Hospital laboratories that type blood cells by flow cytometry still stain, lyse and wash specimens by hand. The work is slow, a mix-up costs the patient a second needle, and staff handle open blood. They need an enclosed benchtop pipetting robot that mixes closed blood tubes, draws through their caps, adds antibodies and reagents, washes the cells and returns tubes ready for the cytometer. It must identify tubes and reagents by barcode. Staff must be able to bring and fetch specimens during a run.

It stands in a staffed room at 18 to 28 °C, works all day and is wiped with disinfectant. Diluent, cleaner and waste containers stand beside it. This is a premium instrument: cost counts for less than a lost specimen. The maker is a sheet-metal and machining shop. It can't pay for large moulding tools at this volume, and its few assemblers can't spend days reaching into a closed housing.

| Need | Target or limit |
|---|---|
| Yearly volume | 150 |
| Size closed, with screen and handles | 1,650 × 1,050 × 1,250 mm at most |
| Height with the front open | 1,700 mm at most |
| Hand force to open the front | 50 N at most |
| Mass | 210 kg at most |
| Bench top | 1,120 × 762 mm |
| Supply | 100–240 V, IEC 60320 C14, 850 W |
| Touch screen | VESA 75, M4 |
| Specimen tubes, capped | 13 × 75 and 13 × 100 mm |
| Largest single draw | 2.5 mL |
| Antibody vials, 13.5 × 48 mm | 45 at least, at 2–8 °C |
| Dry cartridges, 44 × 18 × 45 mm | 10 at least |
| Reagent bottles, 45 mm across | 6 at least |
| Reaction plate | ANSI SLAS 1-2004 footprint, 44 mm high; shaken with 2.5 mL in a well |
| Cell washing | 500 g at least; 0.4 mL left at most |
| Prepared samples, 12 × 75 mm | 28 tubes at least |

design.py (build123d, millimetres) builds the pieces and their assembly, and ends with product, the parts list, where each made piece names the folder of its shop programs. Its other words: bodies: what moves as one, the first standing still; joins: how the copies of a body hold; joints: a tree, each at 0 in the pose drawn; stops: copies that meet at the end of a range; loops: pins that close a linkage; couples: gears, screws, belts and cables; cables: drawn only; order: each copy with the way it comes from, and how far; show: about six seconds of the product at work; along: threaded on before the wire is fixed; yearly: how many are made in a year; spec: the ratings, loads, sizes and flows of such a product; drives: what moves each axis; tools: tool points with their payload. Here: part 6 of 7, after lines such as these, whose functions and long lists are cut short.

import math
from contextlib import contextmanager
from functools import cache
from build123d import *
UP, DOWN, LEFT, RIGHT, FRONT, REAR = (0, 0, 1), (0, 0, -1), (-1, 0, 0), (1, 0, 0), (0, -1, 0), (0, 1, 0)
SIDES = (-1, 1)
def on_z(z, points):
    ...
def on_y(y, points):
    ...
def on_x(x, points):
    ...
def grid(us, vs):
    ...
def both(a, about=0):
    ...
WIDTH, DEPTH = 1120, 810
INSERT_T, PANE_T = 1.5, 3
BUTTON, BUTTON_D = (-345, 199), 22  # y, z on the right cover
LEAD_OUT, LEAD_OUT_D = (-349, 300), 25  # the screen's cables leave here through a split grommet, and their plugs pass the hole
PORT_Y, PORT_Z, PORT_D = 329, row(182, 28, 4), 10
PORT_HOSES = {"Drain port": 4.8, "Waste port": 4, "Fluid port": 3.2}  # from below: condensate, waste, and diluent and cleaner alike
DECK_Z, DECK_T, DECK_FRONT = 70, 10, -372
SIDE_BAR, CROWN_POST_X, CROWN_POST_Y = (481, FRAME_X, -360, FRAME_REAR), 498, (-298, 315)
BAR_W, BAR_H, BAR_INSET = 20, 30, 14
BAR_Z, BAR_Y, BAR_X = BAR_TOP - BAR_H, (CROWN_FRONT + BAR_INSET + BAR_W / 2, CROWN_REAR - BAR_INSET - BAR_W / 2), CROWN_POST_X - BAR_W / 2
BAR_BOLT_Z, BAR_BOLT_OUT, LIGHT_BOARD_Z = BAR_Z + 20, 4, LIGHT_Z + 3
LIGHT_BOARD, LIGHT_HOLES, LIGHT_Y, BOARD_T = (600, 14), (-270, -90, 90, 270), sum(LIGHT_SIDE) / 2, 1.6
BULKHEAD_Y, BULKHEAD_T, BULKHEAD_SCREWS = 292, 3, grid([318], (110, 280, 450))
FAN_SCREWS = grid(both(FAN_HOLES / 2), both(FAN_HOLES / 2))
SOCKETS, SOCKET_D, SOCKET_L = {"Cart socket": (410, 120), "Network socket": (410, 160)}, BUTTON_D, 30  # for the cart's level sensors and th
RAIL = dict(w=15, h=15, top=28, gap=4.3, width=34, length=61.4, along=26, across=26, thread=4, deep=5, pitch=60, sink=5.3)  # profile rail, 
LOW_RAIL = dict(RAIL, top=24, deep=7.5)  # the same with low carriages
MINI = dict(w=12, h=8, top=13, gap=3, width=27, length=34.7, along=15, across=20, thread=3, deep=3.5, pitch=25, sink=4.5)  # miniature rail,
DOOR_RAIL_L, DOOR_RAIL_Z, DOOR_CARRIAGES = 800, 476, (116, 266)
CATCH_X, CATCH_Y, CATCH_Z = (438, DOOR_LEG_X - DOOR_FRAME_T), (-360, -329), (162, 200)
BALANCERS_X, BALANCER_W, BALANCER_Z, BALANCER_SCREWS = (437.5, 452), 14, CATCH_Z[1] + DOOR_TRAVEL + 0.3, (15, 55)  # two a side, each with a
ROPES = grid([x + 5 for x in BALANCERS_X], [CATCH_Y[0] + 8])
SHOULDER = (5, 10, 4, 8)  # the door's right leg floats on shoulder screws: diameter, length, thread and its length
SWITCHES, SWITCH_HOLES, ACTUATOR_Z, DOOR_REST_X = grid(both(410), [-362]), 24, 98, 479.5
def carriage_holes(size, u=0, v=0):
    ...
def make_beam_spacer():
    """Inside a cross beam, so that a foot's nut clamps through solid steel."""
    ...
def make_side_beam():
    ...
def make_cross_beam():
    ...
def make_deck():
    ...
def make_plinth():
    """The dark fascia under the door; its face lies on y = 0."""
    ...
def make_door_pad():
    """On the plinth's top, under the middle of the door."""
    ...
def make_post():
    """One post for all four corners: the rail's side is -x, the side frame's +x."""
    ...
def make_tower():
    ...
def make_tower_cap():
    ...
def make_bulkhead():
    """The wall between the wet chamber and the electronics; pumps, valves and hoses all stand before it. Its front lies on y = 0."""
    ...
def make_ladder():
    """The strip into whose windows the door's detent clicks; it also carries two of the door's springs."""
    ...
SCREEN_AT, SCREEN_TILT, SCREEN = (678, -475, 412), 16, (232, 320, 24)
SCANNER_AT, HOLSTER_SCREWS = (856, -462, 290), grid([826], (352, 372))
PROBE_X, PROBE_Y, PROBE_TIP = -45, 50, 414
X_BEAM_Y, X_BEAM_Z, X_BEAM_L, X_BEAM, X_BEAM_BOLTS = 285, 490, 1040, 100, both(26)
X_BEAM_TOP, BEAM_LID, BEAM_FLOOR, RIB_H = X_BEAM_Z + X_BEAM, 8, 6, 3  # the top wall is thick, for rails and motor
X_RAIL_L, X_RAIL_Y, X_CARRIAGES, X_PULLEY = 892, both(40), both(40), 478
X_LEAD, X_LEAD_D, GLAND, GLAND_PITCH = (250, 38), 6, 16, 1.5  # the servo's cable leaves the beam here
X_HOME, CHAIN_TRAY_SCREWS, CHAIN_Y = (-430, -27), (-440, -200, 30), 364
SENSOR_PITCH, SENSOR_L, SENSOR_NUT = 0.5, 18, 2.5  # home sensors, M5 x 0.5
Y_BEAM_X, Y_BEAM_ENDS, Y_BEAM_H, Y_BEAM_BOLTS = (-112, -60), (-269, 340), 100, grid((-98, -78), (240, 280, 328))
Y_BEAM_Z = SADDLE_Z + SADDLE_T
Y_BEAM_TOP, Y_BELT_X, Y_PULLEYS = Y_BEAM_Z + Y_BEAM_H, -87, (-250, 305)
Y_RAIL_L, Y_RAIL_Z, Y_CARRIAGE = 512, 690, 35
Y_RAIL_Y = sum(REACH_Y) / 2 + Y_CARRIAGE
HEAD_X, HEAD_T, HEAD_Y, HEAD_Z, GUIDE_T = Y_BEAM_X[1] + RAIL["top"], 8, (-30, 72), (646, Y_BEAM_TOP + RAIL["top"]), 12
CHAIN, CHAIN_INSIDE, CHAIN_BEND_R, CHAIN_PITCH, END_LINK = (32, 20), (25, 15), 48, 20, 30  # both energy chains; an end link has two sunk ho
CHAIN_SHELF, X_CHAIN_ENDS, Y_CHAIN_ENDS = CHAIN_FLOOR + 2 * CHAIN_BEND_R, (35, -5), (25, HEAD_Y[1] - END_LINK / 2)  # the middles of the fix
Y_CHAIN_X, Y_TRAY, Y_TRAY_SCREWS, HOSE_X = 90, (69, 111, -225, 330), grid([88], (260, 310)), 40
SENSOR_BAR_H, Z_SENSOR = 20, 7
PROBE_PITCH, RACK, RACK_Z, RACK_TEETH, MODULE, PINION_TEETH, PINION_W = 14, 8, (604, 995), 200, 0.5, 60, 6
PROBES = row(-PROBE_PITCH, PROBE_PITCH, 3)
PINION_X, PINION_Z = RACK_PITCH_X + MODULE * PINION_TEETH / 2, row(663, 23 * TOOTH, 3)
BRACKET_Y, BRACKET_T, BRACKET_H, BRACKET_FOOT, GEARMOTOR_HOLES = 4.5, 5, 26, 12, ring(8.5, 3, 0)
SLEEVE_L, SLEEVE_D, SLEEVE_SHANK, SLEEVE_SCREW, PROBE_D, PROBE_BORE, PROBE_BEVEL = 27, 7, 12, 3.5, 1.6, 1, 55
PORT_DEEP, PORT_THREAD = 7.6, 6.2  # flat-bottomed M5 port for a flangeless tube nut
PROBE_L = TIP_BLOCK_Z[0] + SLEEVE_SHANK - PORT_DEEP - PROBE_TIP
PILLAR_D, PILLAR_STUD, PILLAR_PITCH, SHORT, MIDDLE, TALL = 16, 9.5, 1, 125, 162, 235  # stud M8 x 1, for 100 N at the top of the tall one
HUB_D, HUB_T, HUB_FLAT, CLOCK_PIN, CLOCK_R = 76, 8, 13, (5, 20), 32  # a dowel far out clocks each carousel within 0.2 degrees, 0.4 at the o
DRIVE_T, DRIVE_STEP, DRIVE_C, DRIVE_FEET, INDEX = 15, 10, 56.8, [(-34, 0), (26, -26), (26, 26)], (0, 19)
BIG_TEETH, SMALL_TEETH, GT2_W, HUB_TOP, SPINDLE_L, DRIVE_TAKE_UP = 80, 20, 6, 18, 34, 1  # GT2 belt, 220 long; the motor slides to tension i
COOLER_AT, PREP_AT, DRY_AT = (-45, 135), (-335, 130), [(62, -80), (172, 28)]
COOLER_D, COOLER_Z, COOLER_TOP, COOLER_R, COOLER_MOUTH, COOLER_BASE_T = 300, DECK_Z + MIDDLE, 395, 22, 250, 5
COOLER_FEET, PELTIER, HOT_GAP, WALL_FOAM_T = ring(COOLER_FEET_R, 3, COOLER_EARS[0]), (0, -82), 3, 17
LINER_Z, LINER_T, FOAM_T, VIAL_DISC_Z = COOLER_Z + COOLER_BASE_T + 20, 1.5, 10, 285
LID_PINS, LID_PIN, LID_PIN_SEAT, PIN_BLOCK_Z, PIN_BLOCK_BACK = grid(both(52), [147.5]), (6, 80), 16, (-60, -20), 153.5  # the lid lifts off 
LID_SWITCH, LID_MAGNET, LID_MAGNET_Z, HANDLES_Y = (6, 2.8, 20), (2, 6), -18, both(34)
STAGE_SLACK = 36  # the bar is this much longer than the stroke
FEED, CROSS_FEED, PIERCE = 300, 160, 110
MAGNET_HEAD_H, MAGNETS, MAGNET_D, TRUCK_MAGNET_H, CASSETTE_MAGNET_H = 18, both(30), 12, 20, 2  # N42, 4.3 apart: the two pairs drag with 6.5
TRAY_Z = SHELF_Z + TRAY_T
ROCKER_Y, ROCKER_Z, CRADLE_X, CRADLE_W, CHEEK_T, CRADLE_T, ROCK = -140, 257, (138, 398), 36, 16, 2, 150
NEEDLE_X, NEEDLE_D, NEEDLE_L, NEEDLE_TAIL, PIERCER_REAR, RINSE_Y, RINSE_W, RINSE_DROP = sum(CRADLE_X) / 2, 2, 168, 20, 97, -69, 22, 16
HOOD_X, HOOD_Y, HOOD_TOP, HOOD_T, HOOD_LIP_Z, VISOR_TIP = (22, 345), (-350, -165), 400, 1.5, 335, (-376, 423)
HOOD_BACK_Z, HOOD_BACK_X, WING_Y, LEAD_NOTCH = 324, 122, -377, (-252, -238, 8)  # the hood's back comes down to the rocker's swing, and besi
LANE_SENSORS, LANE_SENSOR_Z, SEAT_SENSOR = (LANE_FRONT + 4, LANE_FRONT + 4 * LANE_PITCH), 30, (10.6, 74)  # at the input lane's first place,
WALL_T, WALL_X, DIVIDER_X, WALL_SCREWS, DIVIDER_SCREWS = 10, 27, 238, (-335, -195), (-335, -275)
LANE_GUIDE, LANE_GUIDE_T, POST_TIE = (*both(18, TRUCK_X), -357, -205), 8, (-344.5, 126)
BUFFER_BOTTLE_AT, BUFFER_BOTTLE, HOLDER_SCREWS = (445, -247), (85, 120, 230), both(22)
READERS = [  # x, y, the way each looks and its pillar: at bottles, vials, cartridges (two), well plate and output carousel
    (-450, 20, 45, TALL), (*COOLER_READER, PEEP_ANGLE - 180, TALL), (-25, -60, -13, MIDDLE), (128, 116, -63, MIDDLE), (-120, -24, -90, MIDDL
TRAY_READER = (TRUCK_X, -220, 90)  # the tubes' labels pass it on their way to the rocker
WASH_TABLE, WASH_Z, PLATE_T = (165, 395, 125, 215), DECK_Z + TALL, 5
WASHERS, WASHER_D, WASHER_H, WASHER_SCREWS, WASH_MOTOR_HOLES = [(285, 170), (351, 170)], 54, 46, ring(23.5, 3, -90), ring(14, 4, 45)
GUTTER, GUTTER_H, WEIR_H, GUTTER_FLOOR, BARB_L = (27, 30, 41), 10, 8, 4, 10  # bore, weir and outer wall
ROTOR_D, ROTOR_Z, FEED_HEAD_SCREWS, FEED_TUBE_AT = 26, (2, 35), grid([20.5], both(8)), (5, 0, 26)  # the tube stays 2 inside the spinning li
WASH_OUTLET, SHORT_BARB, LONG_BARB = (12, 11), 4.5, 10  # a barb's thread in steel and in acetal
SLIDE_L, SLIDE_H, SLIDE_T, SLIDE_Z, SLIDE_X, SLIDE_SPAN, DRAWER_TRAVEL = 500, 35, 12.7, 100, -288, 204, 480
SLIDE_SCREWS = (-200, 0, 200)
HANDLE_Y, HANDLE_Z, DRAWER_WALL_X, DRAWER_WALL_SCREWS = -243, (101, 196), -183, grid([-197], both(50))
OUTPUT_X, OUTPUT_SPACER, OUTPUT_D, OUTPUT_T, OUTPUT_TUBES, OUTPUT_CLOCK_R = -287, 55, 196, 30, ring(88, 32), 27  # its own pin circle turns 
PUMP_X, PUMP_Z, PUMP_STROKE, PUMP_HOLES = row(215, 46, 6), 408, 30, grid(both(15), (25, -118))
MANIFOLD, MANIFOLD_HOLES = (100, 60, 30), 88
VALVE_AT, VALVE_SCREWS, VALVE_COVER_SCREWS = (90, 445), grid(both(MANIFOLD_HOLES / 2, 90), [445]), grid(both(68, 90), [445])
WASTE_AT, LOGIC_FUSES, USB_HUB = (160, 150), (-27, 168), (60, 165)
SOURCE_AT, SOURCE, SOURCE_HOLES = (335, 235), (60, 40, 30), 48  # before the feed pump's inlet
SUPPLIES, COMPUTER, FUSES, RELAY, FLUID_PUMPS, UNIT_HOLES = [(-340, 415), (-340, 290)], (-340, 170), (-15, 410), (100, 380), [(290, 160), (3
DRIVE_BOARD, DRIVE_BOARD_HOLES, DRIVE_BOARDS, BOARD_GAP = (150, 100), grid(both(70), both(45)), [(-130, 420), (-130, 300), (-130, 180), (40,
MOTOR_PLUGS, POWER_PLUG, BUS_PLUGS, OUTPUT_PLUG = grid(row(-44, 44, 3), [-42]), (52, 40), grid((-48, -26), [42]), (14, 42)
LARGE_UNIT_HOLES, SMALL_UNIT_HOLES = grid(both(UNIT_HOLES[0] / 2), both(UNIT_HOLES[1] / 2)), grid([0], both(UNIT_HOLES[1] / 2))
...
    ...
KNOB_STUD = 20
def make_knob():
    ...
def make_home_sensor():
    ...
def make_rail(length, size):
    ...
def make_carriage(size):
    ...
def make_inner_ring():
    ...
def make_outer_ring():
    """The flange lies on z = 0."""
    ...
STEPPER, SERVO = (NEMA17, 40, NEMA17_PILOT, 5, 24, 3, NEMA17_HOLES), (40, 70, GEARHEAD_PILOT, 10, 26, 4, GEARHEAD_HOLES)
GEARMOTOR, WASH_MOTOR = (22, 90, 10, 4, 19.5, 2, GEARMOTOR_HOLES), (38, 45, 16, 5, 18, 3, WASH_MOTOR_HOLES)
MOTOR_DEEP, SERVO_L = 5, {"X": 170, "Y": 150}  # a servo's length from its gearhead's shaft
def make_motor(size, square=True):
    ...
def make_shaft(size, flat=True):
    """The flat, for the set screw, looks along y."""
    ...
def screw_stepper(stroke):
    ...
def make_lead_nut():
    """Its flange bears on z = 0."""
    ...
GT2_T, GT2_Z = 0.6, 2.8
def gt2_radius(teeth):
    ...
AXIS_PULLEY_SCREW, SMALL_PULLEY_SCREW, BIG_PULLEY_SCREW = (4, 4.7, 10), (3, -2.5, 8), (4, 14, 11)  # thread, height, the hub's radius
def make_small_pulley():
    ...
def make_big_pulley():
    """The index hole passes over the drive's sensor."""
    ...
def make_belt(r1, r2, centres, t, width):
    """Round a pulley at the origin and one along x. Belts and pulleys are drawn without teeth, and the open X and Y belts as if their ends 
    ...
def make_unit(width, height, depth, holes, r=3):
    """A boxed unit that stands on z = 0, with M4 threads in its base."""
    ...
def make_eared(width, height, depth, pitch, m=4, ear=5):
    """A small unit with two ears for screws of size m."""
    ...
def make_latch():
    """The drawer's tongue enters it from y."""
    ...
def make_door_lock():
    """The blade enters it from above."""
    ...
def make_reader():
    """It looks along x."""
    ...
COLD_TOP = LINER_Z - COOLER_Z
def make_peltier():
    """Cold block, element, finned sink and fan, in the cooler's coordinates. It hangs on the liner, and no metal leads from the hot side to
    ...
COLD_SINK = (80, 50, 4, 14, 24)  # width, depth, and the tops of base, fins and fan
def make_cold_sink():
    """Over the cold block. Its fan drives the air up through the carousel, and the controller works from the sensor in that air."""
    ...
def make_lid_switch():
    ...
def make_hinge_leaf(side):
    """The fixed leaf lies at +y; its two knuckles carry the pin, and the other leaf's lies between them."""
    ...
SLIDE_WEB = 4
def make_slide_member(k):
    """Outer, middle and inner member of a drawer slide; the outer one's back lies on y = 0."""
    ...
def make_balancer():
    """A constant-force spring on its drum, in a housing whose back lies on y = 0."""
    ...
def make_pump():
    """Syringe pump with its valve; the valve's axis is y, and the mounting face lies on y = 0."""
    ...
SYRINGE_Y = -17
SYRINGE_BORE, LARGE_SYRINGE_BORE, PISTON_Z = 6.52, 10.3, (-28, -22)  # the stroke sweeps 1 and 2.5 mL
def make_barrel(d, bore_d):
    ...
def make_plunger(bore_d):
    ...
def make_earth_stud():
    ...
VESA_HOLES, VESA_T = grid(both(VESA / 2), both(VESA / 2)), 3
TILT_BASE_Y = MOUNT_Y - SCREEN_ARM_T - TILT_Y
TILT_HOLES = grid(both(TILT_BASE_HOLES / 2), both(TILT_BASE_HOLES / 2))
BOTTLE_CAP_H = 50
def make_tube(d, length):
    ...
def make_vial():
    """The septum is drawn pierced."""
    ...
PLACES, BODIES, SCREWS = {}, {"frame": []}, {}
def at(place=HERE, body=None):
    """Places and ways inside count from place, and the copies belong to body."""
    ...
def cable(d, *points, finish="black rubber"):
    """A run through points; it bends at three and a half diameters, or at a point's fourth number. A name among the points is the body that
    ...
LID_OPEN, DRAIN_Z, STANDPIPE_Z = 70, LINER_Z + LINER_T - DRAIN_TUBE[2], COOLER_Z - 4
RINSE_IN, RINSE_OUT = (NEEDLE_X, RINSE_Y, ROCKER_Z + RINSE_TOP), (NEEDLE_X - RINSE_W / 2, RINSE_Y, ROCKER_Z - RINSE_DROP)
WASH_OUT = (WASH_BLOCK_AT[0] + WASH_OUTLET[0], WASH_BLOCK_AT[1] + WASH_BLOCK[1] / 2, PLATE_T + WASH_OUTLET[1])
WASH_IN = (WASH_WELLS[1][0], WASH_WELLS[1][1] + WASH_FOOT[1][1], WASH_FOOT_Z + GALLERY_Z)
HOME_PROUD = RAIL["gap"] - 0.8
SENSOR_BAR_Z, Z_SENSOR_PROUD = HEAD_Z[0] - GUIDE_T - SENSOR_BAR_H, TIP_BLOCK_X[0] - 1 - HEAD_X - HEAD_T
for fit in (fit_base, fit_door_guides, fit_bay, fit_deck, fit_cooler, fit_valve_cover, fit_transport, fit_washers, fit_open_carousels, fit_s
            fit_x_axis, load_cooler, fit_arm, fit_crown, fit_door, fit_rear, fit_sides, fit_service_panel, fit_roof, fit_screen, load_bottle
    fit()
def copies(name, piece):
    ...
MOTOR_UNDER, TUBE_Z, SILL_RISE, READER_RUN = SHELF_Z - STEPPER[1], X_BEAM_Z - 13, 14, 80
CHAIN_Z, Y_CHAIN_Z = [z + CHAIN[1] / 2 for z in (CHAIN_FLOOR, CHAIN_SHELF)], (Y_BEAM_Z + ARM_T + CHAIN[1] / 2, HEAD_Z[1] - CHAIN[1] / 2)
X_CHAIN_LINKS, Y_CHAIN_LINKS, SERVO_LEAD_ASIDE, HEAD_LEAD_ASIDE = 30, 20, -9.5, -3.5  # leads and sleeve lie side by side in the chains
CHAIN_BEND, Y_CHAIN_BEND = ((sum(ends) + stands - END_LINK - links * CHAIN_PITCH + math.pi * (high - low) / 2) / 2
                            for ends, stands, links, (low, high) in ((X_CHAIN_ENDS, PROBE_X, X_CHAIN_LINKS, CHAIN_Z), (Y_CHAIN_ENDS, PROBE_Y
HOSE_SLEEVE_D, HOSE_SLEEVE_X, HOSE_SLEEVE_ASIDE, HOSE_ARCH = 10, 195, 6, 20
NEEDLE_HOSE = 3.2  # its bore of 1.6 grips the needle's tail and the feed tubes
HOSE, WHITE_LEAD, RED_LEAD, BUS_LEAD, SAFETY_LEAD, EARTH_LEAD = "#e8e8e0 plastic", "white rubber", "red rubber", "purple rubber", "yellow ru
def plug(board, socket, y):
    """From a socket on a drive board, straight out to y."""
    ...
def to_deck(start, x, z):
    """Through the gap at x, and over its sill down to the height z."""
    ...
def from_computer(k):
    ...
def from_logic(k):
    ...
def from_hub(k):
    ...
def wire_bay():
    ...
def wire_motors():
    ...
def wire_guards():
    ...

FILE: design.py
def wire_cooler():
    (x, y), z = (c + u for c, u in zip(COOLER_AT, PELTIER)), COOLER_Z - HOT_GAP - 6
    side, pipe, fan = x - HOT_SINK / 2, COOLER_AT[0] + STANDPIPE[0], LINER_Z + LINER_T + COLD_SINK[4] - 5
    cable(5, *to_deck(from_logic(0), -63, 86), (-63, 222, 86), (side - 22, 222, 86), (side - 22, y + 18, 86), (side - 22, y + 18, z), (side, y + 18, z), finish=RED_LEAD)
    cable(2.5, (x - COLD_SINK[1] / 2, y, fan), (pipe, y, fan), (pipe, y, z - 6), (side, y, z - 6))
    (x, y), run = (c + u for c, u in zip(COOLER_AT, LID_LEAD)), COOLER_AT[1] + LID_LEAD_RUN
    cable(2.5, *to_deck(from_computer(0), -32, 80), (-32, 40, 80), (x, y, 80), (x, y, COOLER_Z + 10), (x, run, COOLER_Z + 22), (x, run, COOLER_TOP - 45))


def wire_readers():
    z = READER_RUN
    ways = [(-358, (-440, 200)), (-312, (-290, 228)), (-67, (-95, 200), (-95, -10)), (100, (116, 228)), (-71, (-112, 200)), (-322, (-322, 40))]  # the gap, and the corners on the deck
    for k, ((x, y, turn, length), (gap, *corners)) in enumerate(zip(READERS, ways)):
        back = lambda out, high: tuple((Pos(x, y) * Rot(0, 0, turn) * Pos(-13 - out, 0, high)).position)
        cable(3, *to_deck(from_hub(k), gap, z), *on_z(z, corners), back(11, z), back(11, DECK_Z + length + 12), back(0, DECK_Z + length + 12))


def wire_transport():
    """The leads of the reader and the lanes' sensors leave the bay on its left; that of the cradle's sensor passes under the rocker's hub, and unwinds as the rocker tilts."""
    z, outside, under_hood, level = 93, WALL_X - WALL_T / 2 - 9, HOOD_TOP - HOOD_T - LEAD_NOTCH[2] / 2, TRAY_Z + LANE_SENSOR_Z

    def up_the_wall(k, start, y):
        gap, x = 70 + 4 * k, 18 + 3.5 * k
        return [*to_deck(start, gap, z), (gap, 205 - 4 * k, z), (x, 205 - 4 * k, z), (x, y + 20, z), (outside, y, z + 25)]

    x, y, high, notch = TRAY_READER[0], TRAY_READER[1] - 13, TRAY_Z + LANE_GUIDE_T + 12, LEAD_NOTCH[1] - 5
    cable(3, *up_the_wall(0, from_hub(6), notch), (outside, notch, under_hood), (x, notch, under_hood), (x, notch, high), (x, y, high))
    x, y, notch = DIVIDER_X - WALL_T / 2, LANE_SENSORS[0], LEAD_NOTCH[0] + 5
    cable(2.5, *up_the_wall(1, from_computer(6), notch), (outside, notch, under_hood), (x - 8, notch, under_hood), (x - 8, y, under_hood), (x - 8, y, level), (x, y, level))
    y = LANE_SENSORS[1]
    cable(2.5, *up_the_wall(2, from_computer(7), y), (outside, y, level), (WALL_X - WALL_T / 2, y, level))
    x, y, level = CRADLE_X[1] + 4, ROCKER_Y + SEAT_SENSOR[0] + SENSOR_L, TRAY_Z + SEAT_SENSOR[1]
    front, under = (c - BIG_PULLEY_SCREW[2] - 5 for c in (ROCKER_Y, ROCKER_Z))
    cable(2.5, *to_deck(from_computer(8), 240, READER_RUN), (240, 122, READER_RUN), (475, 122, READER_RUN), (475, -135, READER_RUN), (475, -135, 325), (x, front, 325), (x, front, 315),
          "rocker", (x, ROCKER_Y + 5, under), (x, y + 8, under), (NEEDLE_X, y + 8, level), (NEEDLE_X, y, level))


def wire_screen():
    """Under the door rail's end, up behind the right cover's corner and out."""
    z, (out_y, out_z) = DECK_Z + 2.5, LEAD_OUT
    starts = [from_computer(1), from_logic(1), from_computer(2), from_computer(3)]  # button, the screen's power, its video and touch, scanner

    def front(k):
        x = 488 + 3.6 * k
        return [*to_deck(starts[k], 232 + 5 * k, z), (232 + 5 * k, 108 + 4 * k, z), (x, 108 + 4 * k, z), (x, -380 - 3 * k, z), (x, -380 - 3 * k, 150 - 12 * k), (546, -376 - 2 * k, 150 - 12 * k)]

    cable(3, *front(0), (546, -376, BUTTON[1]), (547.5, BUTTON[0] - 14, BUTTON[1]), (WIDTH / 2 - 10, BUTTON[0] - 5, BUTTON[1]))
    leave = lambda k, dy, dz: [*front(k), (546, -376 - 2 * k, 230), (547.5, out_y + dy, 260), (547.5, out_y + dy, out_z + dz), (585, out_y + dy, out_z + dz)]
    on_screen = lambda u, out, v: tuple((Pos(SCREEN_AT) * Rot(-SCREEN_TILT, 0, 0) * Pos(u, SCREEN[2] + out, v)).position)
    cable(3.5, *leave(1, -2, -2), (585, -415, 350), (575, -440, 350), "screen", on_screen(-100, 22, -118), on_screen(-100, 0, -118))
    cable(3.5, *leave(2, 2, -2), (592, -412, 328), (586, -440, 326), "screen", on_screen(-92, 26, -138), on_screen(-92, 0, -138), finish="#1f56b8 rubber")
    x, y, tail = *SCANNER_AT[:2], SCANNER_AT[2] + 150
    cable(3, *leave(3, 0, 2), (585, -385, 385), (690, -395, 385), (x - 45, -400, tail + 40), (x - 8, y + 10, tail + 35), (x, y, tail + 15), (x, y, tail), finish=WHITE_LEAD)


def wire_lights():
    z, x, (front, rear) = LIGHT_BOARD_Z, CROWN_POST_X + BAR_W / 2 + 4, (BAR_Y[0] - BAR_W / 2 - 4, BAR_Y[1] + BAR_W / 2 + 4)
    end = LIGHT_BOARD[0] / 2 - 8
    cable(4, *plug(0, OUTPUT_PLUG, 376), (-144, 376, 500), (472, 376, 500), (472, 353, 530), (472, 353, z - 30), (472, rear + 2, z - 18), (472, rear + 2, z), (end, rear, z))
    cable(3, (-end, rear, z), (-x, rear, z), (-x, LIGHT_Y + end, z))
    cable(3, (-x, LIGHT_Y - end, z), (-x, front, z), (-end, front, z))
    cable(3, (end, front, z), (x, front, z), (x, LIGHT_Y - end, z))


CHAIN_R = 3.5 * HOSE_SLEEVE_D

def along_x_chain(aside, z):
    """From the height z up into the X chain and through it, so far off its middle."""
    y, (low, high) = CHAIN_Y + aside, CHAIN_Z
    return [(110, y, z, CHAIN_R), (110, y, low, CHAIN_R), (CHAIN_BEND, y, low), "arm", (PROBE_X - 40, y, high)]


def along_chains(aside, z):
    """On down the arm, and through the Y chain to the head."""
    x, (low, high) = PROBE_X + Y_CHAIN_X + aside, Y_CHAIN_Z
    return [*along_x_chain(aside, z), (x, CHAIN_Y + aside, CHAIN_Z[1], CHAIN_R), (x, 280, CHAIN_Z[1], CHAIN_R), (x, 180, low, CHAIN_R), (x, Y_CHAIN_BEND, low), "head", (x, PROBE_Y + 22, high)]


def wire_gantry():
    low, high = CHAIN_Z
    for aside in both((CHAIN[0] - CHAIN[1]) / 2):
        y, (fixed, moving) = CHAIN_Y + aside, (u - END_LINK / 2 for u in X_CHAIN_ENDS)
        cable(CHAIN[1], (fixed, y, low), (CHAIN_BEND, y, low), "arm", *[(PROBE_X + moving - u, y, high) for u in (CHAIN_PITCH, 0)], finish="black plastic")  # the X chain
        fixed, moving = (u - END_LINK / 2 for u in Y_CHAIN_ENDS)
        with at(Pos(PROBE_X + Y_CHAIN_X + aside), "arm"):
            cable(CHAIN[1], *[(0, y, Y_CHAIN_Z[0]) for y in (fixed, Y_CHAIN_BEND)], "head", *[(0, PROBE_Y + moving - u, Y_CHAIN_Z[1]) for u in (CHAIN_PITCH, 0)], finish="black plastic")  # the Y chain
    top, (x, z), tail = FUSES[1] + 50, (X_LEAD[0], X_BEAM_Z + X_LEAD[1]), X_PULLEY - SERVO_L["X"]
    cable(X_LEAD_D, (FUSES[0] + 12, 345, top), (FUSES[0] + 12, 345, z - 25), (x - 100, 345, z - 25), (x - 55, 381, z), (x, 381, z), (x, X_BEAM_Y, z), (tail, X_BEAM_Y, z))
    x, y = X_HOME[0], X_BEAM_Y + X_HOME[1]
    cable(2.5, (x, y, X_BEAM_TOP + HOME_PROUD - SENSOR_L), (x, y, z), (tail - 30, y, z), (tail, X_BEAM_Y - 14, z))
    x, y, z, tail = PROBE_X + Y_BELT_X, CHAIN_Y + SERVO_LEAD_ASIDE, Y_BEAM_Z + BEAM_FLOOR + 6.5, Y_PULLEYS[1] - SERVO_L["Y"]
    cable(5, (FUSES[0] - 12, y, top), (FUSES[0] - 12, y, 520), *along_x_chain(SERVO_LEAD_ASIDE, 520), (PROBE_X + 48, y, high), (PROBE_X + 48, 344, z), (x, 344, z), (x, tail - 30, z), (x, tail - 30, z + 36), (x, tail, z + 36))
    with at(Pos(PROBE_X), "arm"):
        y, z = Y_RAIL_Y + Y_RAIL_L / 2 - 20, Y_RAIL_Z + 13
        cable(2.5, (Y_BEAM_X[1] + HOME_PROUD - SENSOR_L, y, z), (Y_BELT_X, y, z), (Y_BELT_X, Y_PULLEYS[1] - SERVO[0] / 2, z))
    rears = [(PROBE_X + PINION_X, PROBE_Y + y + BRACKET_Y + BRACKET_T + GEARMOTOR[1], z) for y, z in zip(PROBES, PINION_Z)]
    behind = lambda p, y, dz=0: (p[0], PROBE_Y + y, p[2] + dz)
    u = HEAD_LEAD_ASIDE
    cable(6, (FUSES[0], CHAIN_Y + u, top), (FUSES[0], CHAIN_Y + u, 510), *along_chains(u, 510), (PROBE_X + Y_CHAIN_X + u, PROBE_Y + 138, Y_CHAIN_Z[1]), behind(rears[2], 138), rears[2])
    with at(body="head"):
        for a, b in zip(rears[1:], rears):
            cable(3, (*a[:2], a[2] - 7), behind(a, 128, -7), behind(b, 128, 2), (*b[:2], b[2] + 2))
    with at(Pos(PROBE_X, PROBE_Y), "head"):
        end, z = HEAD_X + HEAD_T + Z_SENSOR_PROUD - SENSOR_L, SENSOR_BAR_Z + Z_SENSOR
        for k, (y, level) in enumerate(zip(PROBES, PINION_Z)):
            over, back = z + 24 - 3 * k, HEAD_Y[1] + 6 + 3 * k
            cable(2.5, (end, y, z), (end - 9, y, z), (end - 9, y, over), (end - 9, back, over), (-8, back, over), (-8, back, level), (PINION_X - GEARMOTOR[0] / 2, back, level))


def plumb_probes():
    """Between the syringes and the head the three hoses lie in one sleeve, which leads a leak past the electronics to the wet side."""
    sleeved = lambda u: [(HOSE_SLEEVE_X + u, CHAIN_Y + HOSE_SLEEVE_ASIDE + u, TUBE_Z, CHAIN_R), *along_chains(HOSE_SLEEVE_ASIDE + u, TUBE_Z)]
    valve = lambda k: [(PUMP_X[k], BULKHEAD_Y + SYRINGE_Y, PUMP_Z + v) for v in (13, 37)]
    end, high = PROBE_X + Y_CHAIN_X + HOSE_SLEEVE_ASIDE, Y_CHAIN_Z[1]
    cable(HOSE_SLEEVE_D, (HOSE_SLEEVE_X, 255, TUBE_Z), *sleeved(0), (end, PROBE_Y + HEAD_Y[1] + 6, high), finish=HOSE)
    for k, y in enumerate(PROBES):
        u, x, y, front, turn, arch = 2.6 * (1 - k), PROBE_X + HOSE_X, PROBE_Y + y, 236 - 3 * k, PROBE_Y + 96 - 3 * k, RACK_Z[1] + 7 + HOSE_ARCH
        cable(2.5, *valve(k), (PUMP_X[k], front, TUBE_Z), (HOSE_SLEEVE_X + u, front, TUBE_Z), *sleeved(u), (end + u, turn, high), (x + 20 + 3 * k, turn, high), (x + 20 + 3 * k, y, high - 6), (x, y, high - 6), (x, y, HEAD_Z[1] + GUIDE_T + 6),
              f"probe {k + 1}", (x, y, arch - HOSE_ARCH), (x, y, arch, HOSE_ARCH), (PROBE_X, y, arch, HOSE_ARCH), (PROBE_X, y, PROBE_TIP + PROBE_L), finish=HOSE)
    cable(2.5, *valve(3), (PUMP_X[3], 236, TUBE_Z - 14), (PUMP_X[0] - 8, 236, TUBE_Z - 14), (PUMP_X[0] - 8, 236, TUBE_Z), finish=HOSE)


def plumb_deck():
    hose = lambda d, *points: cable(d, *points, finish=HOSE)
    manifold = lambda u: [(VALVE_AT[0] + u, 268, 388 - u / 5), (VALVE_AT[0] + u, 268, VALVE_AT[1] - 30)]
    pump_top = lambda p, u, up=0: (p[0] + u, 258, p[1] + 35 + up)
    round_tower = lambda k: [(533, 128 - 5 * k, PORT_Z[k]), (533, PORT_Y - 12, PORT_Z[k]), (538, PORT_Y, PORT_Z[k]), (WIDTH / 2 + INSERT_T - 16, PORT_Y, PORT_Z[k])]

    def to_waste(k, x):
        """From x along to the waste manifold's inlet k."""
        u, z = WASTE_AT[0] - 33 + 11 * k, WASTE_AT[1] + 82 - 5 * k
        return [(x, 232, z), (u, 232, z), (u, 275, z), (u, 275, WASTE_AT[1] + 30)]

    feed, waste = FLUID_PUMPS
    (x, y), z = BUFFER_BOTTLE_AT, TRAY_Z + HOOD_T + BUFFER_BOTTLE[2] + BOTTLE_CAP_H - 6
    source = lambda u, v: (SOURCE_AT[0] + u * (SOURCE_HOLES / 2 - 4.5), 274, SOURCE_AT[1] + v)
    hose(3.2, (x - 7, y, z), (x - 28, y + 10, z), (x - 34, y + 72, z - 30), (x - 34, y + 72, 335), (x - 34, 274, 335), (x - 34, *source(1, 13)[1:]), source(1, 13))
    for k, v in ((2, 2), (3, -9)):
        hose(PORT_HOSES["Fluid port"], source(1, v), (440 + k * 4, *source(1, v)[1:]), (440 + k * 4, 128 - 5 * k, PORT_Z[k]), *round_tower(k))
    hose(3.2, source(-1, 0), (feed[0] + 10, *source(-1, 0)[1:]), (feed[0] + 10, 274, feed[1] + 35))
    hose(3.2, pump_top(feed, -10), pump_top(feed, -10, 55), (180, 258, 250), (180, 258, 382), *manifold(30))
    for k, x in enumerate(PUMP_X[:4]):
        hose(2, *manifold(-3 * k - 29)[::-1], (172, 256 - 3 * k, 392), (x - 20, 256 - 3 * k, 392), (x - 20, BULKHEAD_Y + SYRINGE_Y, PUMP_Z), (x - 13, BULKHEAD_Y + SYRINGE_Y, PUMP_Z))
    for k, (x, y) in enumerate(WASHERS):
        place = Pos(x, y, WASH_Z + PLATE_T)
        u, v, top = (place * Pos(FEED_TUBE_AT) * Pos(0, 0, FEED_TUBE_L)).position
        hose(NEEDLE_HOSE, (u, v, top), (u, v, top + 11), (u + 8, 238 + 4 * k, top + 11), (175, 238 + 4 * k, top + 11), *manifold(8 + 10 * k))
        z = WASH_Z + PLATE_T + GUTTER_H / 2
        hose(4, (x, y + GUTTER_FLAT + BARB_L, z), (x, 232, z), *to_waste(3 + k, x))
    x, y, z = WASH_IN[0], WASH_IN[1] + BARB_L, WASH_Z + WASH_IN[2]
    hose(4, (x, y, z), (x, 224, z), (x, 224, 330), (x, 250, 365), *manifold(0))
    x, y, z = WASH_OUT[0], WASH_OUT[1] + BARB_L, WASH_Z + WASH_OUT[2]
    hose(4, (x, y, z), (x, 232, z), *to_waste(2, x))
    x, y, z = RINSE_IN
    hose(4, (x, y, z + BARB_L), (x, y, 295), (250, y + 25, 295), (250, 226, 295), (250, 226, 355), (150, 226, 355), *manifold(37))
    x, y, z = RINSE_OUT
    hose(4, (x - BARB_L, y, z), (x - 23, y, z), (x - 23, y + 33, 224), *to_waste(1, x - 23))
    x, y, z = NEEDLE_X, PIERCER_REAR - STAGE_SLACK / 2 + NEEDLE_TAIL, ROCKER_Z
    hose(NEEDLE_HOSE, *to_waste(0, x - 25)[::-1], (x - 25, 232, 290), (x - 25, y - PIERCE / 2, 290), (x - 25, y - PIERCE / 2, 320), "piercer", (x, y + 8, z), (x, y, z))
    x, z = WASTE_AT[0] + 25, WASTE_AT[1] - 15
    hose(4, (x, BULKHEAD_Y - MANIFOLD[2], z), (x, 219, z), (waste[0] - 10, 219, z), (waste[0] - 10, 219, waste[1] + 60), pump_top(waste, -10, 25), pump_top(waste, -10))
    hose(PORT_HOSES["Waste port"], pump_top(waste, 10), (waste[0] + 10, 258, PORT_Z[1]), (430, 258, PORT_Z[1]), (430, 123, PORT_Z[1]), *round_tower(1))
    x, y = COOLER_AT[0] + DRAIN[0], COOLER_AT[1] + DRAIN[1]
    hose(PORT_HOSES["Drain port"], (x, y, DRAIN_Z), (x, y, 198), (100, 146, 196), (440, 146, 186), (460, 128, PORT_Z[0]), *round_tower(0))


def hang_door():
    for x, y in [(s * x, y) for s in SIDES for x, y in ROPES]:
        cable(1.2, *[(x, y, BALANCER_Z + z) for z in (4, 3.5)], "door", *[(x, y, CATCH_Z[1] + z) for z in (2.7, 2.2)], finish="stainless steel")


for wire in (wire_bay, wire_motors, wire_guards, wire_cooler, wire_readers, wire_transport, wire_screen, wire_lights, wire_gantry, plumb_probes, plumb_deck, hang_door):
    wire()


# ---------------------------------------------------------------- what each piece is

WHITE, RED, BLACK, DARK, GREY, TINT = "#e6e6ee paint", "#6e0c16 paint", "black paint", "#26262b paint", "#77777e paint", "#3c5250 clear"
ALU, SHEET_ALU, PROFILE = "aluminium 6061-T6", "aluminium 5052-H32", "aluminium 6063-T6"
STEEL, SHEET_STEEL, STAINLESS, WETTED, ACETAL, ACRYLIC = "mild steel S235", "steel DC01", "stainless steel 304", "stainless steel 316", "acetal (POM)", "acrylic"

MADE = {  # (material, finish): pieces
    ("ABS", WHITE): ["Left cover", "Right cover", "Door skin"],
    (SHEET_STEEL, WHITE): ["Crown front", "Crown left", "Crown right", "Rear panel", "Service panel"],
    (STEEL, DARK): ["Side beam", "Cross beam"],
    (SHEET_STEEL, DARK): ["Plinth"],
    (SHEET_STEEL, BLACK): ["Ladder", "Hood", "Visor"],
    (SHEET_STEEL, "zinc steel"): ["Chain tray", "Chain bracket", "Y chain tray"],
    (STEEL, "zinc steel"): ["Beam spacer", "Counterweight", "Servo plate"],
    (SHEET_ALU, WHITE): ["Drawer front", "Bulkhead", "Syringe panel"],
    (SHEET_ALU, RED): ["Left insert", "Right insert"],
    (SHEET_ALU, GREY): ["Arm cover", "Tower cover", "Valve cover", "Port panel"],
    (SHEET_ALU, "#1c1c1f paint"): ["Tray", "Cradle"],
    (SHEET_ALU, BLACK): ["Cooler shell", "Cooler lid", "Bottle holder", "Drawer tray", "Drawer wall"],
    (SHEET_ALU, "aluminium"): ["Left frame", "Right frame", "Door frame", "Cold liner"],
    (PROFILE, "aluminium"): ["Post", "Crown post", "Tower", "X beam", "Y beam", "Slide bracket"],
    (ALU, WHITE): ["Screen block", "Screen arm"],
    (ALU, "#1c1c1f anodised"): ["Deck", "Tip block", "Hood wall", "Lane divider", "Hood post", "Sill", "Bridge", "Nest", "Cooler base", "Short pillar", "Middle pillar", "Tall pillar", "Drive body", "Cheek", "Drive upright", "Ledge", "Lane guide",
                                "Lane rail", "Hinge bracket", "Hinge carrier"],
    (ALU, "aluminium"): ["Left bar", "Right bar", "Crown side bar", "Crown long bar", "Crossbar", "Tower cap", "Left catch", "Right catch", "Stop block", "Belt clamp", "Belt jaw", "Saddle", "Head plate", "Motor bracket", "Rack collar", "Sensor bar",
                         "Feed bar", "Cross bar", "Piercer bar", "Stage motor plate", "Piercer motor plate", "Nut block", "Magnet head", "Needle holder", "Wash table", "Feed head", "Carousel hub", "Output hub", "Probe plate"],
    (STAINLESS, "stainless steel"): ["Rack", "Spindle", "Long spindle", "Ring spacer", "Eccentric", "Lane key", "Left band", "Right band"],
    (WETTED, "stainless steel"): ["Probe", "Probe sleeve", "Needle", "Feed tube", "Stripper tube", "Well tube", "Splash housing", "Gutter", "Rinse block", "Drain tube"],
    (STAINLESS, "#55555c paint"): ["Front band", "Rear band"],
    ("stainless spring steel 301", "stainless steel"): ["Detent leaf"],
    ("brass C360", "brass"): ["Pinion"],
    (ACETAL, "black plastic"): ["Lower guide", "Upper guide", "Prep table", "Prep adapter", "Dry carousel", "Vial carousel", "Upper deck", "Deck spacer", "Cold sleeve", "Stage end plate", "Rocker upright", "Plate lid", "Output carousel", "Guide shoe"],
    (ACETAL, "white plastic"): ["Thrust pad", "Vial stripper", "Wash rotor", "Wash block", "Wash foot"],
    (ACRYLIC, "clear"): ["Cold collar", "Cooler window", "Bay guard", "Door guard"],
    ("rubber NBR", "#b4b4b8 rubber"): ["Tube grip"],
    ("rubber NBR", "#8a8a90 rubber"): ["Door pad"],
    (ACRYLIC, TINT): ["Door pane", "Left pane", "Right pane", "Crown front pane", "Crown side pane", "Roof"],
    (ACRYLIC, "#8d8a8c plastic"): ["Front diffuser", "Side diffuser"],
    ("PA12", "white plastic"): ["Holster"],
    ("ABS", "#b4b4b8 plastic"): ["Cassette"],
    ("foam", "dark grey foam"): ["Foam floor", "Foam wall", "Lid foam", "Peltier gasket"],
    ("FR4", "green"): ["Drive board", "Light board"],
}
PLANNED = {
    **{name: threads(8, [(0, 0, -1.5)], UP, PILLAR_STUD - 1.5, True, PILLAR_PITCH) + threads(5, [(0, 0, length)], UP, 14) for name, length in zip(PILLARS, (SHORT, MIDDLE, TALL))},
    "Deck": threads(8, on_z(0, PILLAR_FEET), UP, DECK_T, pitch=PILLAR_PITCH),
    "Probe sleeve": threads(5, [(0, 0, SLEEVE_SHANK)], UP, PORT_THREAD),
}


def bought(what, material, finish, grams, tapped=(), **more):
    return {"bought": what, "material": material, "finish": finish, "grams": grams, **({"threads": list(tapped)} if tapped else {}), **more}


def prop(what, material, finish, grams):
    return bought(what, material, finish, grams, prop=True)


def bought_motor(name, what, size, grams, shaft_grams, finish="black paint"):
    return {name: bought(what, "steel", finish, grams, threads(size[5], on_z(0, size[6]), UP, MOTOR_DEEP)), name + " shaft": bought(what, "stainless steel", "steel", shaft_grams)}


def bought_rail(name, length, size, per_metre, carriage, build="standard"):
    what = f"profile rail and carriage {size['w']}, {build}, {length} long"
    return {name + " rail": bought(what, "bearing steel", "ground steel", round(length * per_metre / 1000)),
            name + " carriage": bought(what, "bearing steel", "ground steel", carriage, threads(size["thread"], on_z(size["top"], carriage_holes(size)), UP, size["deep"] + 1))}


def bought_stage(name, stroke):
    size = screw_stepper(stroke)
    what = f"lead screw stepper motor 17 x 40, Tr8 x 8, {size[4]} long, 24 V 1.7 A"
    return {**bought_rail(name, stroke + STAGE_SLACK - 1, MINI, 650, 34), **bought_motor(name + " motor", what, size, 274, round(size[4] / 3)), name + " nut": bought(what, "brass", "brass", 14)}


def bought_pulley(what, grams, screw, shaft_r):
    m, z, hub = screw
    return bought(what, ALU, "aluminium", grams, threads(m, [(0, hub, z)], REAR, hub - shaft_r))


def bought_unit(what, finish, grams, holes):
    return bought(what, "steel", finish, grams, threads(4, on_z(0, holes), DOWN, 7))


PUMP, SLIDE, MONITOR = "syringe pump: stepper motor actuator with 3-port valve, pressure sensor and driver, 30 mm stroke, with its syringe of 1 mL or (large) 2.5 mL, 24 V 0.9 A", "telescopic instrument slide 500, full extension, tapped M4", "touch monitor 15 inch, 24 V 15 W, brass inserts M4"
F6800, IDLER, HINGE, TILT = "flanged ball bearing F6800-2RS", "toothed idler HTD 3M, 30 teeth, on two ball bearings, stud M6", "torque hinge 40 x 40, 1.2 N m, for M4", "monitor tilt mount VESA 75, torque hinge 2 N m with end stops"

BOUGHT = {
    **{name: {"bought": f"{STANDARD[kind]} M{m}x{length}"} for name, (kind, m, length) in SCREWS.items()},
    "Lock nut": {"bought": "ISO4035 M10"},
    "Port nut": {"bought": "ISO4035 M10x0.75"},
    "Sensor nut": {"bought": "ISO4035 M5x0.5"},
    "Grooved pin": bought("grooved pin ISO 8741, 5 x 30", "stainless steel", "stainless steel", 5),
    "Rocker stub": {"bought": "ISO2338 10x30"},
    "Guide dowel": {"bought": "ISO2338 3x16"},
    "Clock pin": {"bought": "ISO2338 5x20"},
    "Lid pin": {"bought": "ISO2338 6x80", "finish": "blackened steel"},
    "Lid magnet": {"bought": "MAGNET 6x2"},
    "Truck magnet": {"bought": "MAGNET 12x20"},
    "Cassette magnet": {"bought": "MAGNET 12x2"},
    "Cable gland": {"bought": "GLAND M16"},
    **{name: bought(f"hose barb for 2.5 bore, M5 x {length}, with thread seal", "stainless steel", "stainless steel", 2, threads(5, [(0, 0, 0)], UP, length, True))
       for name, length in (("Hose barb", SHORT_BARB), ("Long barb", LONG_BARB))},
    "Hose grommet": bought("push-in grommet for a 4 hole, bore 2.6", "rubber", "black rubber", 0.1),
    "Cable bush": bought("push-in cable bush for a 7 hole, bore 5.2", "rubber", "black rubber", 0.2),
    "Tube nut": bought("flangeless tube nut M5 with ferrule, for 2.5 tubing, 70 bar", "PEEK", "#c9b896 plastic", 0.5, threads(5, [(0, 0, 0)], UP, TUBE_NUT_THREAD, True)),
    "Levelling foot": bought("levelling foot 40, M10 x 68", "steel", "black plastic", 85, threads(10, [(0, 0, FOOT_STUD)], UP, FOOT_STUD - 12, True)),
    "Buffer": bought("polyurethane end stop 12 x 15, 90 Shore A, stud M4", "polyurethane", "black rubber", 4, threads(4, [(0, 0, 0)], UP, 6, True)),
    "Standoff": bought("male-female hexagon standoff M3 x 8 + 6", "brass", "brass", 2, threads(3, [(0, 0, 0)], UP, 6, True) + threads(3, [(0, 0, BOARD_GAP)], UP, 6)),
    "Knob": bought("knurled clamping knob 30, stud M5 x 20", "nylon", "black plastic", 15, threads(5, [(0, 0, 0)], UP, KNOB_STUD, True)),
    "Hexagon spacer": bought("hexagon spacer M5 x 55, two female threads", "steel", "zinc steel", 20, threads(5, [(0, 0, 0)], DOWN, SPACER_THREAD) + threads(5, [(0, 0, OUTPUT_SPACER)], UP, SPACER_THREAD)),
    "Ball plunger": bought("ball plunger M5 x 12, ball 3, light spring 3 N, with locking patch", "stainless steel", "stainless steel", 1, threads(5, [(0, 0, DETENT_L)], UP, DETENT_L, True)),
    "Bumper": bought("round cord 7, 8 long", "rubber NBR", "#b4b4b8 rubber", 0.4),
    "Home sensor": bought("inductive proximity sensor M5 x 0.5 x 18, all metals, 1.5 mm, 24 V, PNP", "stainless steel", "stainless steel", 2, threads(5, [(0, 0, 0)], UP, SENSOR_L, True, SENSOR_PITCH)),
    "Cassette sensor": bought("diffuse optical sensor M5 x 0.5 x 18, adjustable to 100 mm, 24 V, PNP", "stainless steel", "stainless steel", 2, threads(5, [(0, 0, 0)], UP, SENSOR_L, True, SENSOR_PITCH)),
    **{f"{axis} chain": {"bought": f"energy chain of {links} links with its fixed end link, {CHAIN_INSIDE[0]} x {CHAIN_INSIDE[1]} inside, pitch {CHAIN_PITCH}, bend radius {CHAIN_BEND_R}", "material": "nylon", "finish": "black plastic"}
       for axis, links in (("X", X_CHAIN_LINKS), ("Y", Y_CHAIN_LINKS))},
    "Chain end": bought(f"moving end link with tie comb for an energy chain, {CHAIN_INSIDE[0]} x {CHAIN_INSIDE[1]} inside", "nylon", "black plastic", 8),
    "Bearing outer ring": bought(F6800, "bearing steel", "steel", 4),
    "Bearing inner ring": bought(F6800, "bearing steel", "steel", 2),
    **bought_rail("X", X_RAIL_L, RAIL, 1450, 180),
    **bought_rail("Y", Y_RAIL_L, RAIL, 1450, 180),
    **bought_rail("Door", DOOR_RAIL_L, RAIL, 1450, 180),
    **bought_rail("Floating", DOOR_RAIL_L, LOW_RAIL, 1450, 150, "low"),
    **bought_motor("X servo", "servo motor 40 with encoder and CAN driver, 24 V 100 W, on a right-angle planetary gearhead 40, 5:1, 1.45 N m", SERVO, 1200, 33),
    **bought_motor("Y servo", "servo motor 40 with encoder and CAN driver, 24 V 50 W, on a right-angle planetary gearhead 40, 5:1, 0.72 N m", SERVO, 1050, 33),
    **bought_motor("Probe motor", "brushless servo gear motor 22, 53:1, with encoder, power-off brake and CAN driver, 24 V 20 W, 0.45 N m", GEARMOTOR, 165, 5, "aluminium"),
    **bought_motor("Wash motor", "brushless motor 38 with shaft seal, Hall sensors and CAN driver, 24 V 45 W, 8000 rpm, 0.05 N m", WASH_MOTOR, 220, 7),
    **bought_motor("Stepper", "stepper motor NEMA 17 x 40, 24 V 1.7 A, 0.42 N m", STEPPER, 272, 8),
    **bought_stage("Feed", FEED),
    **bought_stage("Cross", CROSS_FEED),
    **bought_stage("Piercer", PIERCE),
    "Axis pulley": bought_pulley("timing pulley HTD 3M, 30 teeth, 9 mm belt, bore 10", 22, AXIS_PULLEY_SCREW, 5),
    "Small pulley": bought_pulley("narrow-hub GT2 pulley, 20 teeth, bore 5", 6, SMALL_PULLEY_SCREW, 2.5),
    "Big pulley": bought_pulley("timing pulley GT2, 80 teeth, 6 mm belt, bore 10, with a 6 hole in its web", 52, BIG_PULLEY_SCREW, 5),
    "Idler axle": bought(IDLER, "steel", "steel", 18, threads(6, [(0, 0, 0)], UP, BEAM_LID, True)),
    "Idler": bought(IDLER, ALU, "aluminium", 22),
    "X belt": bought("timing belt HTD 3M, 9 wide, steel cords, open, 2002 long", "rubber", "black rubber", 45, flexible=True),
    "Y belt": bought("timing belt HTD 3M, 9 wide, steel cords, open, 1200 long", "rubber", "black rubber", 27, flexible=True),
    "Drive belt": bought("timing belt GT2, 6 wide, endless, 220 long", "rubber", "black rubber", 2, flexible=True),
    "Peltier unit": bought("thermoelectric cooler with cold block, sink, fan, sensor and controller, 24 V 60 W", "aluminium", "aluminium", 420, threads(4, on_z(COLD_TOP, COLD_SCREWS), UP, 8)),
    "Cold sink": bought("cold-side sink 80 x 50 with sealed fan and air temperature sensor, 0.5 K/W, 24 V 2 W", "aluminium", "aluminium", 110),
    "Lid switch": bought("flat reed switch 20 x 6, 24 V", "nylon", "black plastic", 2),
    "Hinge fixed leaf": bought(HINGE, "zinc die-cast", BLACK, 36),
    "Hinge moving leaf": bought(HINGE, "zinc die-cast", BLACK, 28),
    "Slide outer member": bought(SLIDE, "zinc steel", "zinc steel", 185, threads(4, on_y(0, grid(SLIDE_SCREWS, [0])), REAR, SLIDE_WEB)),
    "Slide middle member": bought(SLIDE, "zinc steel", "zinc steel", 175),
    "Slide inner member": bought(SLIDE, "zinc steel", "zinc steel", 140, threads(4, on_y(-SLIDE_T, grid(SLIDE_SCREWS, [0])), FRONT, 4)),
    "Handle": bought("bow handle 95, brass inserts M5", "nylon", "black plastic", 30, threads(5, on_x(0, grid([0], HANDLE_Z)), RIGHT, 12)),
    "Door balancer": bought("constant-force spring balancer 19 N, with 600 of rope", "stainless steel", "black plastic", 130, threads(4, on_y(0, grid([0], BALANCER_SCREWS)), REAR, 8)),
    "Door switch": bought("coded magnetic safety switch 24 V, two channels, 8 mm", "nylon", "yellow plastic", 30),
    "Door actuator": bought("coded magnet for a safety switch", "nylon", "yellow plastic", 8),
    "Door lock": bought("solenoid guard lock with two-channel lock monitor, 500 N, 24 V 4 W", "nylon", "black plastic", 180),
    "Lock blade": bought("angled actuator blade for a guard lock", "stainless steel", "stainless steel", 30),
    "Leak sensor": bought("optical leak sensor 24 V", "polypropylene", "white plastic", 15),
    "Bulkhead seal": bought("self-adhesive closed-cell foam tape 9 x 3", "foam", "dark grey foam", 3),
    "Split grommet": bought("split grommet for a 25 hole, bore 12", "rubber", "black rubber", 4),
    "Shoulder screw": {"bought": "shoulder screw 5 x 10, M4, 12.9", "material": "alloy steel 12.9", "finish": "blackened steel", "grams": 4, "threads": threads(SHOULDER[2], [(0, 0, -2)], UP, SHOULDER[3] - 2, True)},
    "Drawer latch": bought("solenoid latch with position switch, 24 V 4 W", "steel", "zinc steel", 70),
    "Syringe pump": bought(PUMP, "aluminium", "aluminium", 820, threads(3, on_y(0, PUMP_HOLES), FRONT, 7)),
    "Plunger": bought(PUMP, "stainless steel", "stainless steel", 25),
    "Large plunger": bought(PUMP, "stainless steel", "stainless steel", 27),
    "Syringe": bought(PUMP, "glass", "clear", 12),
    "Large syringe": bought(PUMP, "glass", "clear", 18),
    "Valve manifold": bought("manifold with five solenoid valves, two with restrictors for 50 microlitres a second, and CAN driver, 24 V 12 W", "acrylic", "clear", 320),
    "Source manifold": bought("selector manifold with three solenoid valves and CAN driver, 24 V 6 W", "PEEK", "#c9b896 plastic", 150),
    "Waste manifold": bought("manifold with six solenoid valves, vent filter and CAN driver, 24 V 12 W", "polypropylene", "white plastic", 340),
    "Power supply": bought_unit("enclosed power supply 100-240 V to 24 V 20 A, 480 W", "zinc steel", 1300, LARGE_UNIT_HOLES),
    "Computer": bought_unit("fanless industrial computer with terminated CAN port, Ethernet and I/O, 24 V 60 W", "black paint", 1700, LARGE_UNIT_HOLES),
    "Safety controller": bought_unit("safety controller with two contactors, four two-channel inputs and a timed lock output, 24 V 20 A", "yellow plastic", 450, SMALL_UNIT_HOLES),
    "Fuse block": bought_unit("distribution block with two feeds, sixteen blade fuses and bus terminals, 24 V 20 A", "grey plastic", 220, SMALL_UNIT_HOLES),
    "USB hub": bought_unit("industrial USB hub, seven ports of 0.9 A, 24 V 30 W", "black paint", 250, SMALL_UNIT_HOLES),
    "Fluid pump": bought_unit("diaphragm liquid pump with bypass valve, 24 V 10 W, 0.6 l/min", "black plastic", 330, SMALL_UNIT_HOLES),
    "Fan": bought("fan 120 x 25, 24 V 6 W, 170 m3/h", "PBT", "black plastic", 160, threads(4, on_z(0, FAN_SCREWS), DOWN, 10)),
    "Mains inlet": bought("IEC 60320 C14 inlet with switch, fuses and filter, 250 V 10 A", "nylon", "black plastic", 90, threads(3, on_z(0, grid([0], both(20))), DOWN, 8)),
    "Earth stud": bought("earth terminal post M4", "brass", "brass", 8, threads(4, [(0, 0, 0)], DOWN, 8)),
    "Barcode reader": bought("fixed barcode reader, USB, 5 V 1.5 W", "zinc die-cast", "black plastic", 45),
    "Power button": bought("panel push button 22, 24 V", "stainless steel", "stainless steel", 18, threads(BUTTON_D, [(0, 0, 0)], UP, 10, True, 1)),
    **{name: bought(f"{what}, M22 x 1", "nylon", "black plastic", 20, threads(SOCKET_D, [(0, 0, 0)], UP, SOCKET_L, True, 1))
       for name, what in zip(SOCKETS, ("round keyed panel socket, 5 poles, 24 V", "RJ45 panel feed-through, Cat 5e"))},
    "Button nut": bought("panel nut M22 x 1", "brass", "steel", 4, threads(BUTTON_D, [(0, 0, 0)], DOWN, 3, pitch=1)),
    **{name: bought(f"bulkhead union for {hose} tubing, M10 x 0.75", "polypropylene", "white plastic", 3, threads(PORT_D, [(0, 0, 0)], UP, 16, True, 0.75)) for name, hose in PORT_HOSES.items()},
    "Screen": bought(MONITOR, "ABS", "#26242a plastic", 1700, threads(4, on_y(SCREEN[2], VESA_HOLES), REAR, 10)),
    "Screen glass": bought(MONITOR, "glass", "#83849a plastic", 100),
    "Tilt base": bought(TILT, "steel", WHITE, 80, threads(4, on_y(TILT_BASE_Y, TILT_HOLES), REAR, 4)),
    "Tilt plate": bought(TILT, "steel", WHITE, 190),
    "Hand scanner": bought("hand barcode scanner, USB, 5 V 2 W", "ABS", "white plastic", 140),
    "Buffer bottle": bought("wash buffer bottle 2 L", "polyethylene", "#d9d5c4 plastic", 2100, threads(38, [(0, 0, BUFFER_BOTTLE[2] + 16)], UP, 12, True, 3)),
    "Bottle cap": bought("bottle cap 38 with quick coupling, dip tube and vent", "polypropylene", "#b9b9b4 plastic", 25, threads(38, [(0, 0, 4)], DOWN, 12, pitch=3)),
    "Short tube": prop("blood collection tube 13 x 75", "PET", "clear", 8),
    "Long tube": prop("blood collection tube 13 x 100", "PET", "clear", 11),
    **{f"{name} cap": prop("pierceable tube cap 13", "rubber", f"{colour} plastic", 2) for name, colour in (("Purple", "#5e2a62"), ("Green", "#0b6b4f"), ("Lavender", "#7f62ad"))},

    "Output tube": prop("sample tube 12 x 75", "polystyrene", "clear", 3),
    "Antibody vial": prop("antibody vial 2 mL with pierceable cap", "glass", "#7a4a1c plastic", 7),
    "Reagent bottle": prop("reagent bottle 125 mL", "polyethylene", "white plastic", 140),
    "Dry cartridge": prop("dry reagent cartridge, 12 wells", "polypropylene", "white plastic", 14),
    "Well plate": prop("48-well deep-well plate with V bottoms, 44 high, ANSI SLAS 1-2004", "polypropylene", "white plastic", 100),
}

PIECES = {name: {"folder": name.lower().replace(" ", "_"), "material": material, "finish": finish, **({"threads": PLANNED[name]} if name in PLANNED else {})}
          for (material, finish), names in MADE.items() for name in names}
PIECES["Detent leaf"]["flexible"] = True


if __name__ == "__main__":
    assembly = Compound(children=[
        *copies("Deck", make_deck()),  # Deck
        *copies("Tower", make_tower()),  # Tower
        *copies("Cross beam", make_cross_beam()),  # Cross beam
        *copies("Beam spacer", make_beam_spacer()),  # Beam spacer
        *copies("Side beam", make_side_beam()),  # Side beam
        *copies("Earth stud", make_earth_stud()),  # Earth stud
        *copies("Plinth", make_plinth()),  # Plinth
        *copies("Door pad", make_door_pad()),  # Door pad
        *copies("Bulkhead seal", make_seal()),  # Bulkhead seal
        *copies("Post", make_post()),  # Post
        *copies("Levelling foot", make_foot()),  # Levelling foot
        *copies("Lock nut", make_nut()),  # Lock nut
        *copies("Tower cap", make_tower_cap()),  # Tower cap
        *copies("Buffer", make_buffer()),  # Buffer
        *copies("Door rail", make_rail(DOOR_RAIL_L, RAIL)),  # Door rail
        *copies("Door carriage", make_carriage(RAIL)),  # Door carriage
        *copies("Floating rail", make_rail(DOOR_RAIL_L, LOW_RAIL)),  # Floating rail
        *copies("Floating carriage", make_carriage(LOW_RAIL)),  # Floating carriage
        *copies("Ladder", make_ladder()),  # Ladder
        *copies("Door balancer", make_balancer()),  # Door balancer
        *copies("Bulkhead", make_bulkhead()),  # Bulkhead
        *copies("Power supply", make_unit(200, 100, 50, LARGE_UNIT_HOLES)),  # Power supply
        *copies("Computer", make_unit(200, 100, 44, LARGE_UNIT_HOLES)),  # Computer
        *copies("Safety controller", make_unit(45, 100, 70, SMALL_UNIT_HOLES)),  # Safety controller
        *copies("Fuse block", make_unit(45, 100, 70, SMALL_UNIT_HOLES)),  # Fuse block
        *copies("USB hub", make_unit(45, 70, 30, SMALL_UNIT_HOLES)),  # USB hub
        *copies("Fluid pump", make_unit(50, 70, 65, SMALL_UNIT_HOLES, 10)),  # Fluid pump
        *copies("Standoff", make_standoff()),  # Standoff
        *copies("Drive board", make_drive_board()),  # Drive board
        *copies("Valve manifold", make_eared(*MANIFOLD, MANIFOLD_HOLES, 3)),  # Valve manifold
        *copies("Waste manifold", make_eared(*MANIFOLD, MANIFOLD_HOLES, 3)),  # Waste manifold
        *copies("Source manifold", make_eared(*SOURCE, SOURCE_HOLES, 3)),  # Source manifold
        *copies("Syringe panel", make_syringe_panel()),  # Syringe panel
        *copies("Syringe pump", make_pump()),  # Syringe pump
        *copies("Syringe", make_barrel(9, SYRINGE_BORE)),  # Syringe
        *copies("Plunger", make_plunger(SYRINGE_BORE)),  # Plunger
        *copies("Large syringe", make_barrel(12, LARGE_SYRINGE_BORE)),  # Large syringe
        *copies("Large plunger", make_plunger(LARGE_SYRINGE_BORE)),  # Large plunger
        *copies("Door switch", make_eared(36, 18, 36, SWITCH_HOLES)),  # Door switch
        *copies("Leak sensor", make_eared(36, 18, 12, SWITCH_HOLES)),  # Leak sensor
        *copies("Drawer tray", make_drawer_tray()),  # Drawer tray
        *copies("Hexagon spacer", make_hexagon_spacer()),  # Hexagon spacer
        *copies("Output hub", make_output_hub()),  # Output hub
        *copies("Clock pin", make_dowel(*CLOCK_PIN)),  # Clock pin
        *copies("Grooved pin", make_grooved_pin()),  # Grooved pin
        *copies("Drawer wall", make_drawer_wall()),  # Drawer wall
        *copies("Slide outer member", make_slide_member(0)),  # Slide outer member
        *copies("Slide middle member", make_slide_member(1)),  # Slide middle member
        *copies("Slide inner member", make_slide_member(2)),  # Slide inner member
        *copies("Slide bracket", make_slide_bracket()),  # Slide bracket
        *copies("Cable bush", make_cable_bush()),  # Cable bush
        *copies("Output carousel", make_output_carousel()),  # Output carousel
        *copies("Output tube", make_tube(12, 75)),  # Output tube
        *copies("Drawer latch", make_latch()),  # Drawer latch
        *copies("Door lock", make_door_lock()),  # Door lock
        *copies("Feed bar", make_feed_bar()),  # Feed bar
        *copies("Feed rail", make_rail(FEED + STAGE_SLACK - 1, MINI)),  # Feed rail
        *copies("Feed carriage", make_carriage(MINI)),  # Feed carriage
        *copies("Stage motor plate", make_stage_motor_plate()),  # Stage motor plate
        *copies("Feed motor", make_motor(screw_stepper(FEED))),  # Feed motor
        *copies("Feed motor shaft", make_shaft(screw_stepper(FEED), flat=False)),  # Feed motor shaft
        *copies("Nut block", make_nut_block()),  # Nut block
        *copies("Feed nut", make_lead_nut()),  # Feed nut
        *copies("Stage end plate", make_stage_end_plate()),  # Stage end plate
        *copies("Home sensor", make_home_sensor()),  # Home sensor
        *copies("Sensor nut", make_nut(8, 5, SENSOR_NUT)),  # Sensor nut
        *copies("Cross bar", make_cross_bar()),  # Cross bar
        *copies("Cross rail", make_rail(CROSS_FEED + STAGE_SLACK - 1, MINI)),  # Cross rail
        *copies("Cross carriage", make_carriage(MINI)),  # Cross carriage
        *copies("Cross motor", make_motor(screw_stepper(CROSS_FEED))),  # Cross motor
        *copies("Cross motor shaft", make_shaft(screw_stepper(CROSS_FEED), flat=False)),  # Cross motor shaft
        *copies("Cross nut", make_lead_nut()),  # Cross nut
        *copies("Magnet head", make_magnet_head()),  # Magnet head
        *copies("Truck magnet", make_magnet(TRUCK_MAGNET_H)),  # Truck magnet
        *copies("Short pillar", make_short_pillar()),  # Short pillar
        *copies("Middle pillar", make_middle_pillar()),  # Middle pillar
        *copies("Tall pillar", make_tall_pillar()),  # Tall pillar
        *copies("Barcode reader", make_reader()),  # Barcode reader
        *copies("Drive body", make_drive_body()),  # Drive body
        *copies("Bearing outer ring", make_outer_ring()),  # Bearing outer ring
        *copies("Bearing inner ring", make_inner_ring()),  # Bearing inner ring
        *copies("Ring spacer", make_ring_spacer()),  # Ring spacer
        *copies("Stepper", make_motor(STEPPER)),  # Stepper
        *copies("Stepper shaft", make_shaft(STEPPER)),  # Stepper shaft
        *copies("Small pulley", make_small_pulley()),  # Small pulley
        *copies("Long spindle", make_long_spindle()),  # Long spindle
        *copies("Big pulley", make_big_pulley()),  # Big pulley
        *copies("Drive belt", make_belt(gt2_radius(BIG_TEETH), gt2_radius(SMALL_TEETH), DRIVE_C, GT2_T, GT2_W)),  # Drive belt
        *copies("Cold sleeve", make_cold_sleeve()),  # Cold sleeve
        *copies("Cooler base", make_cooler_base()),  # Cooler base
        *copies("Peltier unit", make_peltier()),  # Peltier unit
        *copies("Cold collar", make_cold_collar()),  # Cold collar
        *copies("Foam floor", make_foam_floor()),  # Foam floor
        *copies("Cold liner", make_cold_liner()),  # Cold liner
        *copies("Peltier gasket", make_peltier_gasket()),  # Peltier gasket
        *copies("Cold sink", make_cold_sink()),  # Cold sink
        *copies("Drain tube", make_drain_tube()),  # Drain tube
        *copies("Foam wall", make_foam_wall()),  # Foam wall
        *copies("Cooler shell", make_cooler_shell()),  # Cooler shell
        *copies("Lid switch", make_lid_switch()),  # Lid switch
        *copies("Hinge bracket", make_hinge_bracket()),  # Hinge bracket
        *copies("Lid pin", make_dowel(*LID_PIN)),  # Lid pin
        *copies("Hinge carrier", make_hinge_carrier()),  # Hinge carrier
        *copies("Cooler window", make_cooler_window()),  # Cooler window
        *copies("Carousel hub", make_carousel_hub()),  # Carousel hub
        *copies("Vial carousel", make_vial_carousel()),  # Vial carousel
        *copies("Deck spacer", make_deck_spacer()),  # Deck spacer
        *copies("Upper deck", make_upper_deck()),  # Upper deck
        *copies("Knob", make_knob()),  # Knob
        *copies("Antibody vial", make_vial()),  # Antibody vial
        *copies("Cooler lid", make_cooler_lid()),  # Cooler lid
        *copies("Probe plate", make_probe_plate()),  # Probe plate
        *copies("Vial stripper", make_vial_stripper()),  # Vial stripper
        *copies("Stripper tube", make_stripper_tube()),  # Stripper tube
        *copies("Hinge fixed leaf", make_hinge_leaf(1)),  # Hinge fixed leaf
        *copies("Hinge moving leaf", make_hinge_leaf(-1)),  # Hinge moving leaf
        *copies("Lid magnet", make_magnet(*LID_MAGNET)),  # Lid magnet
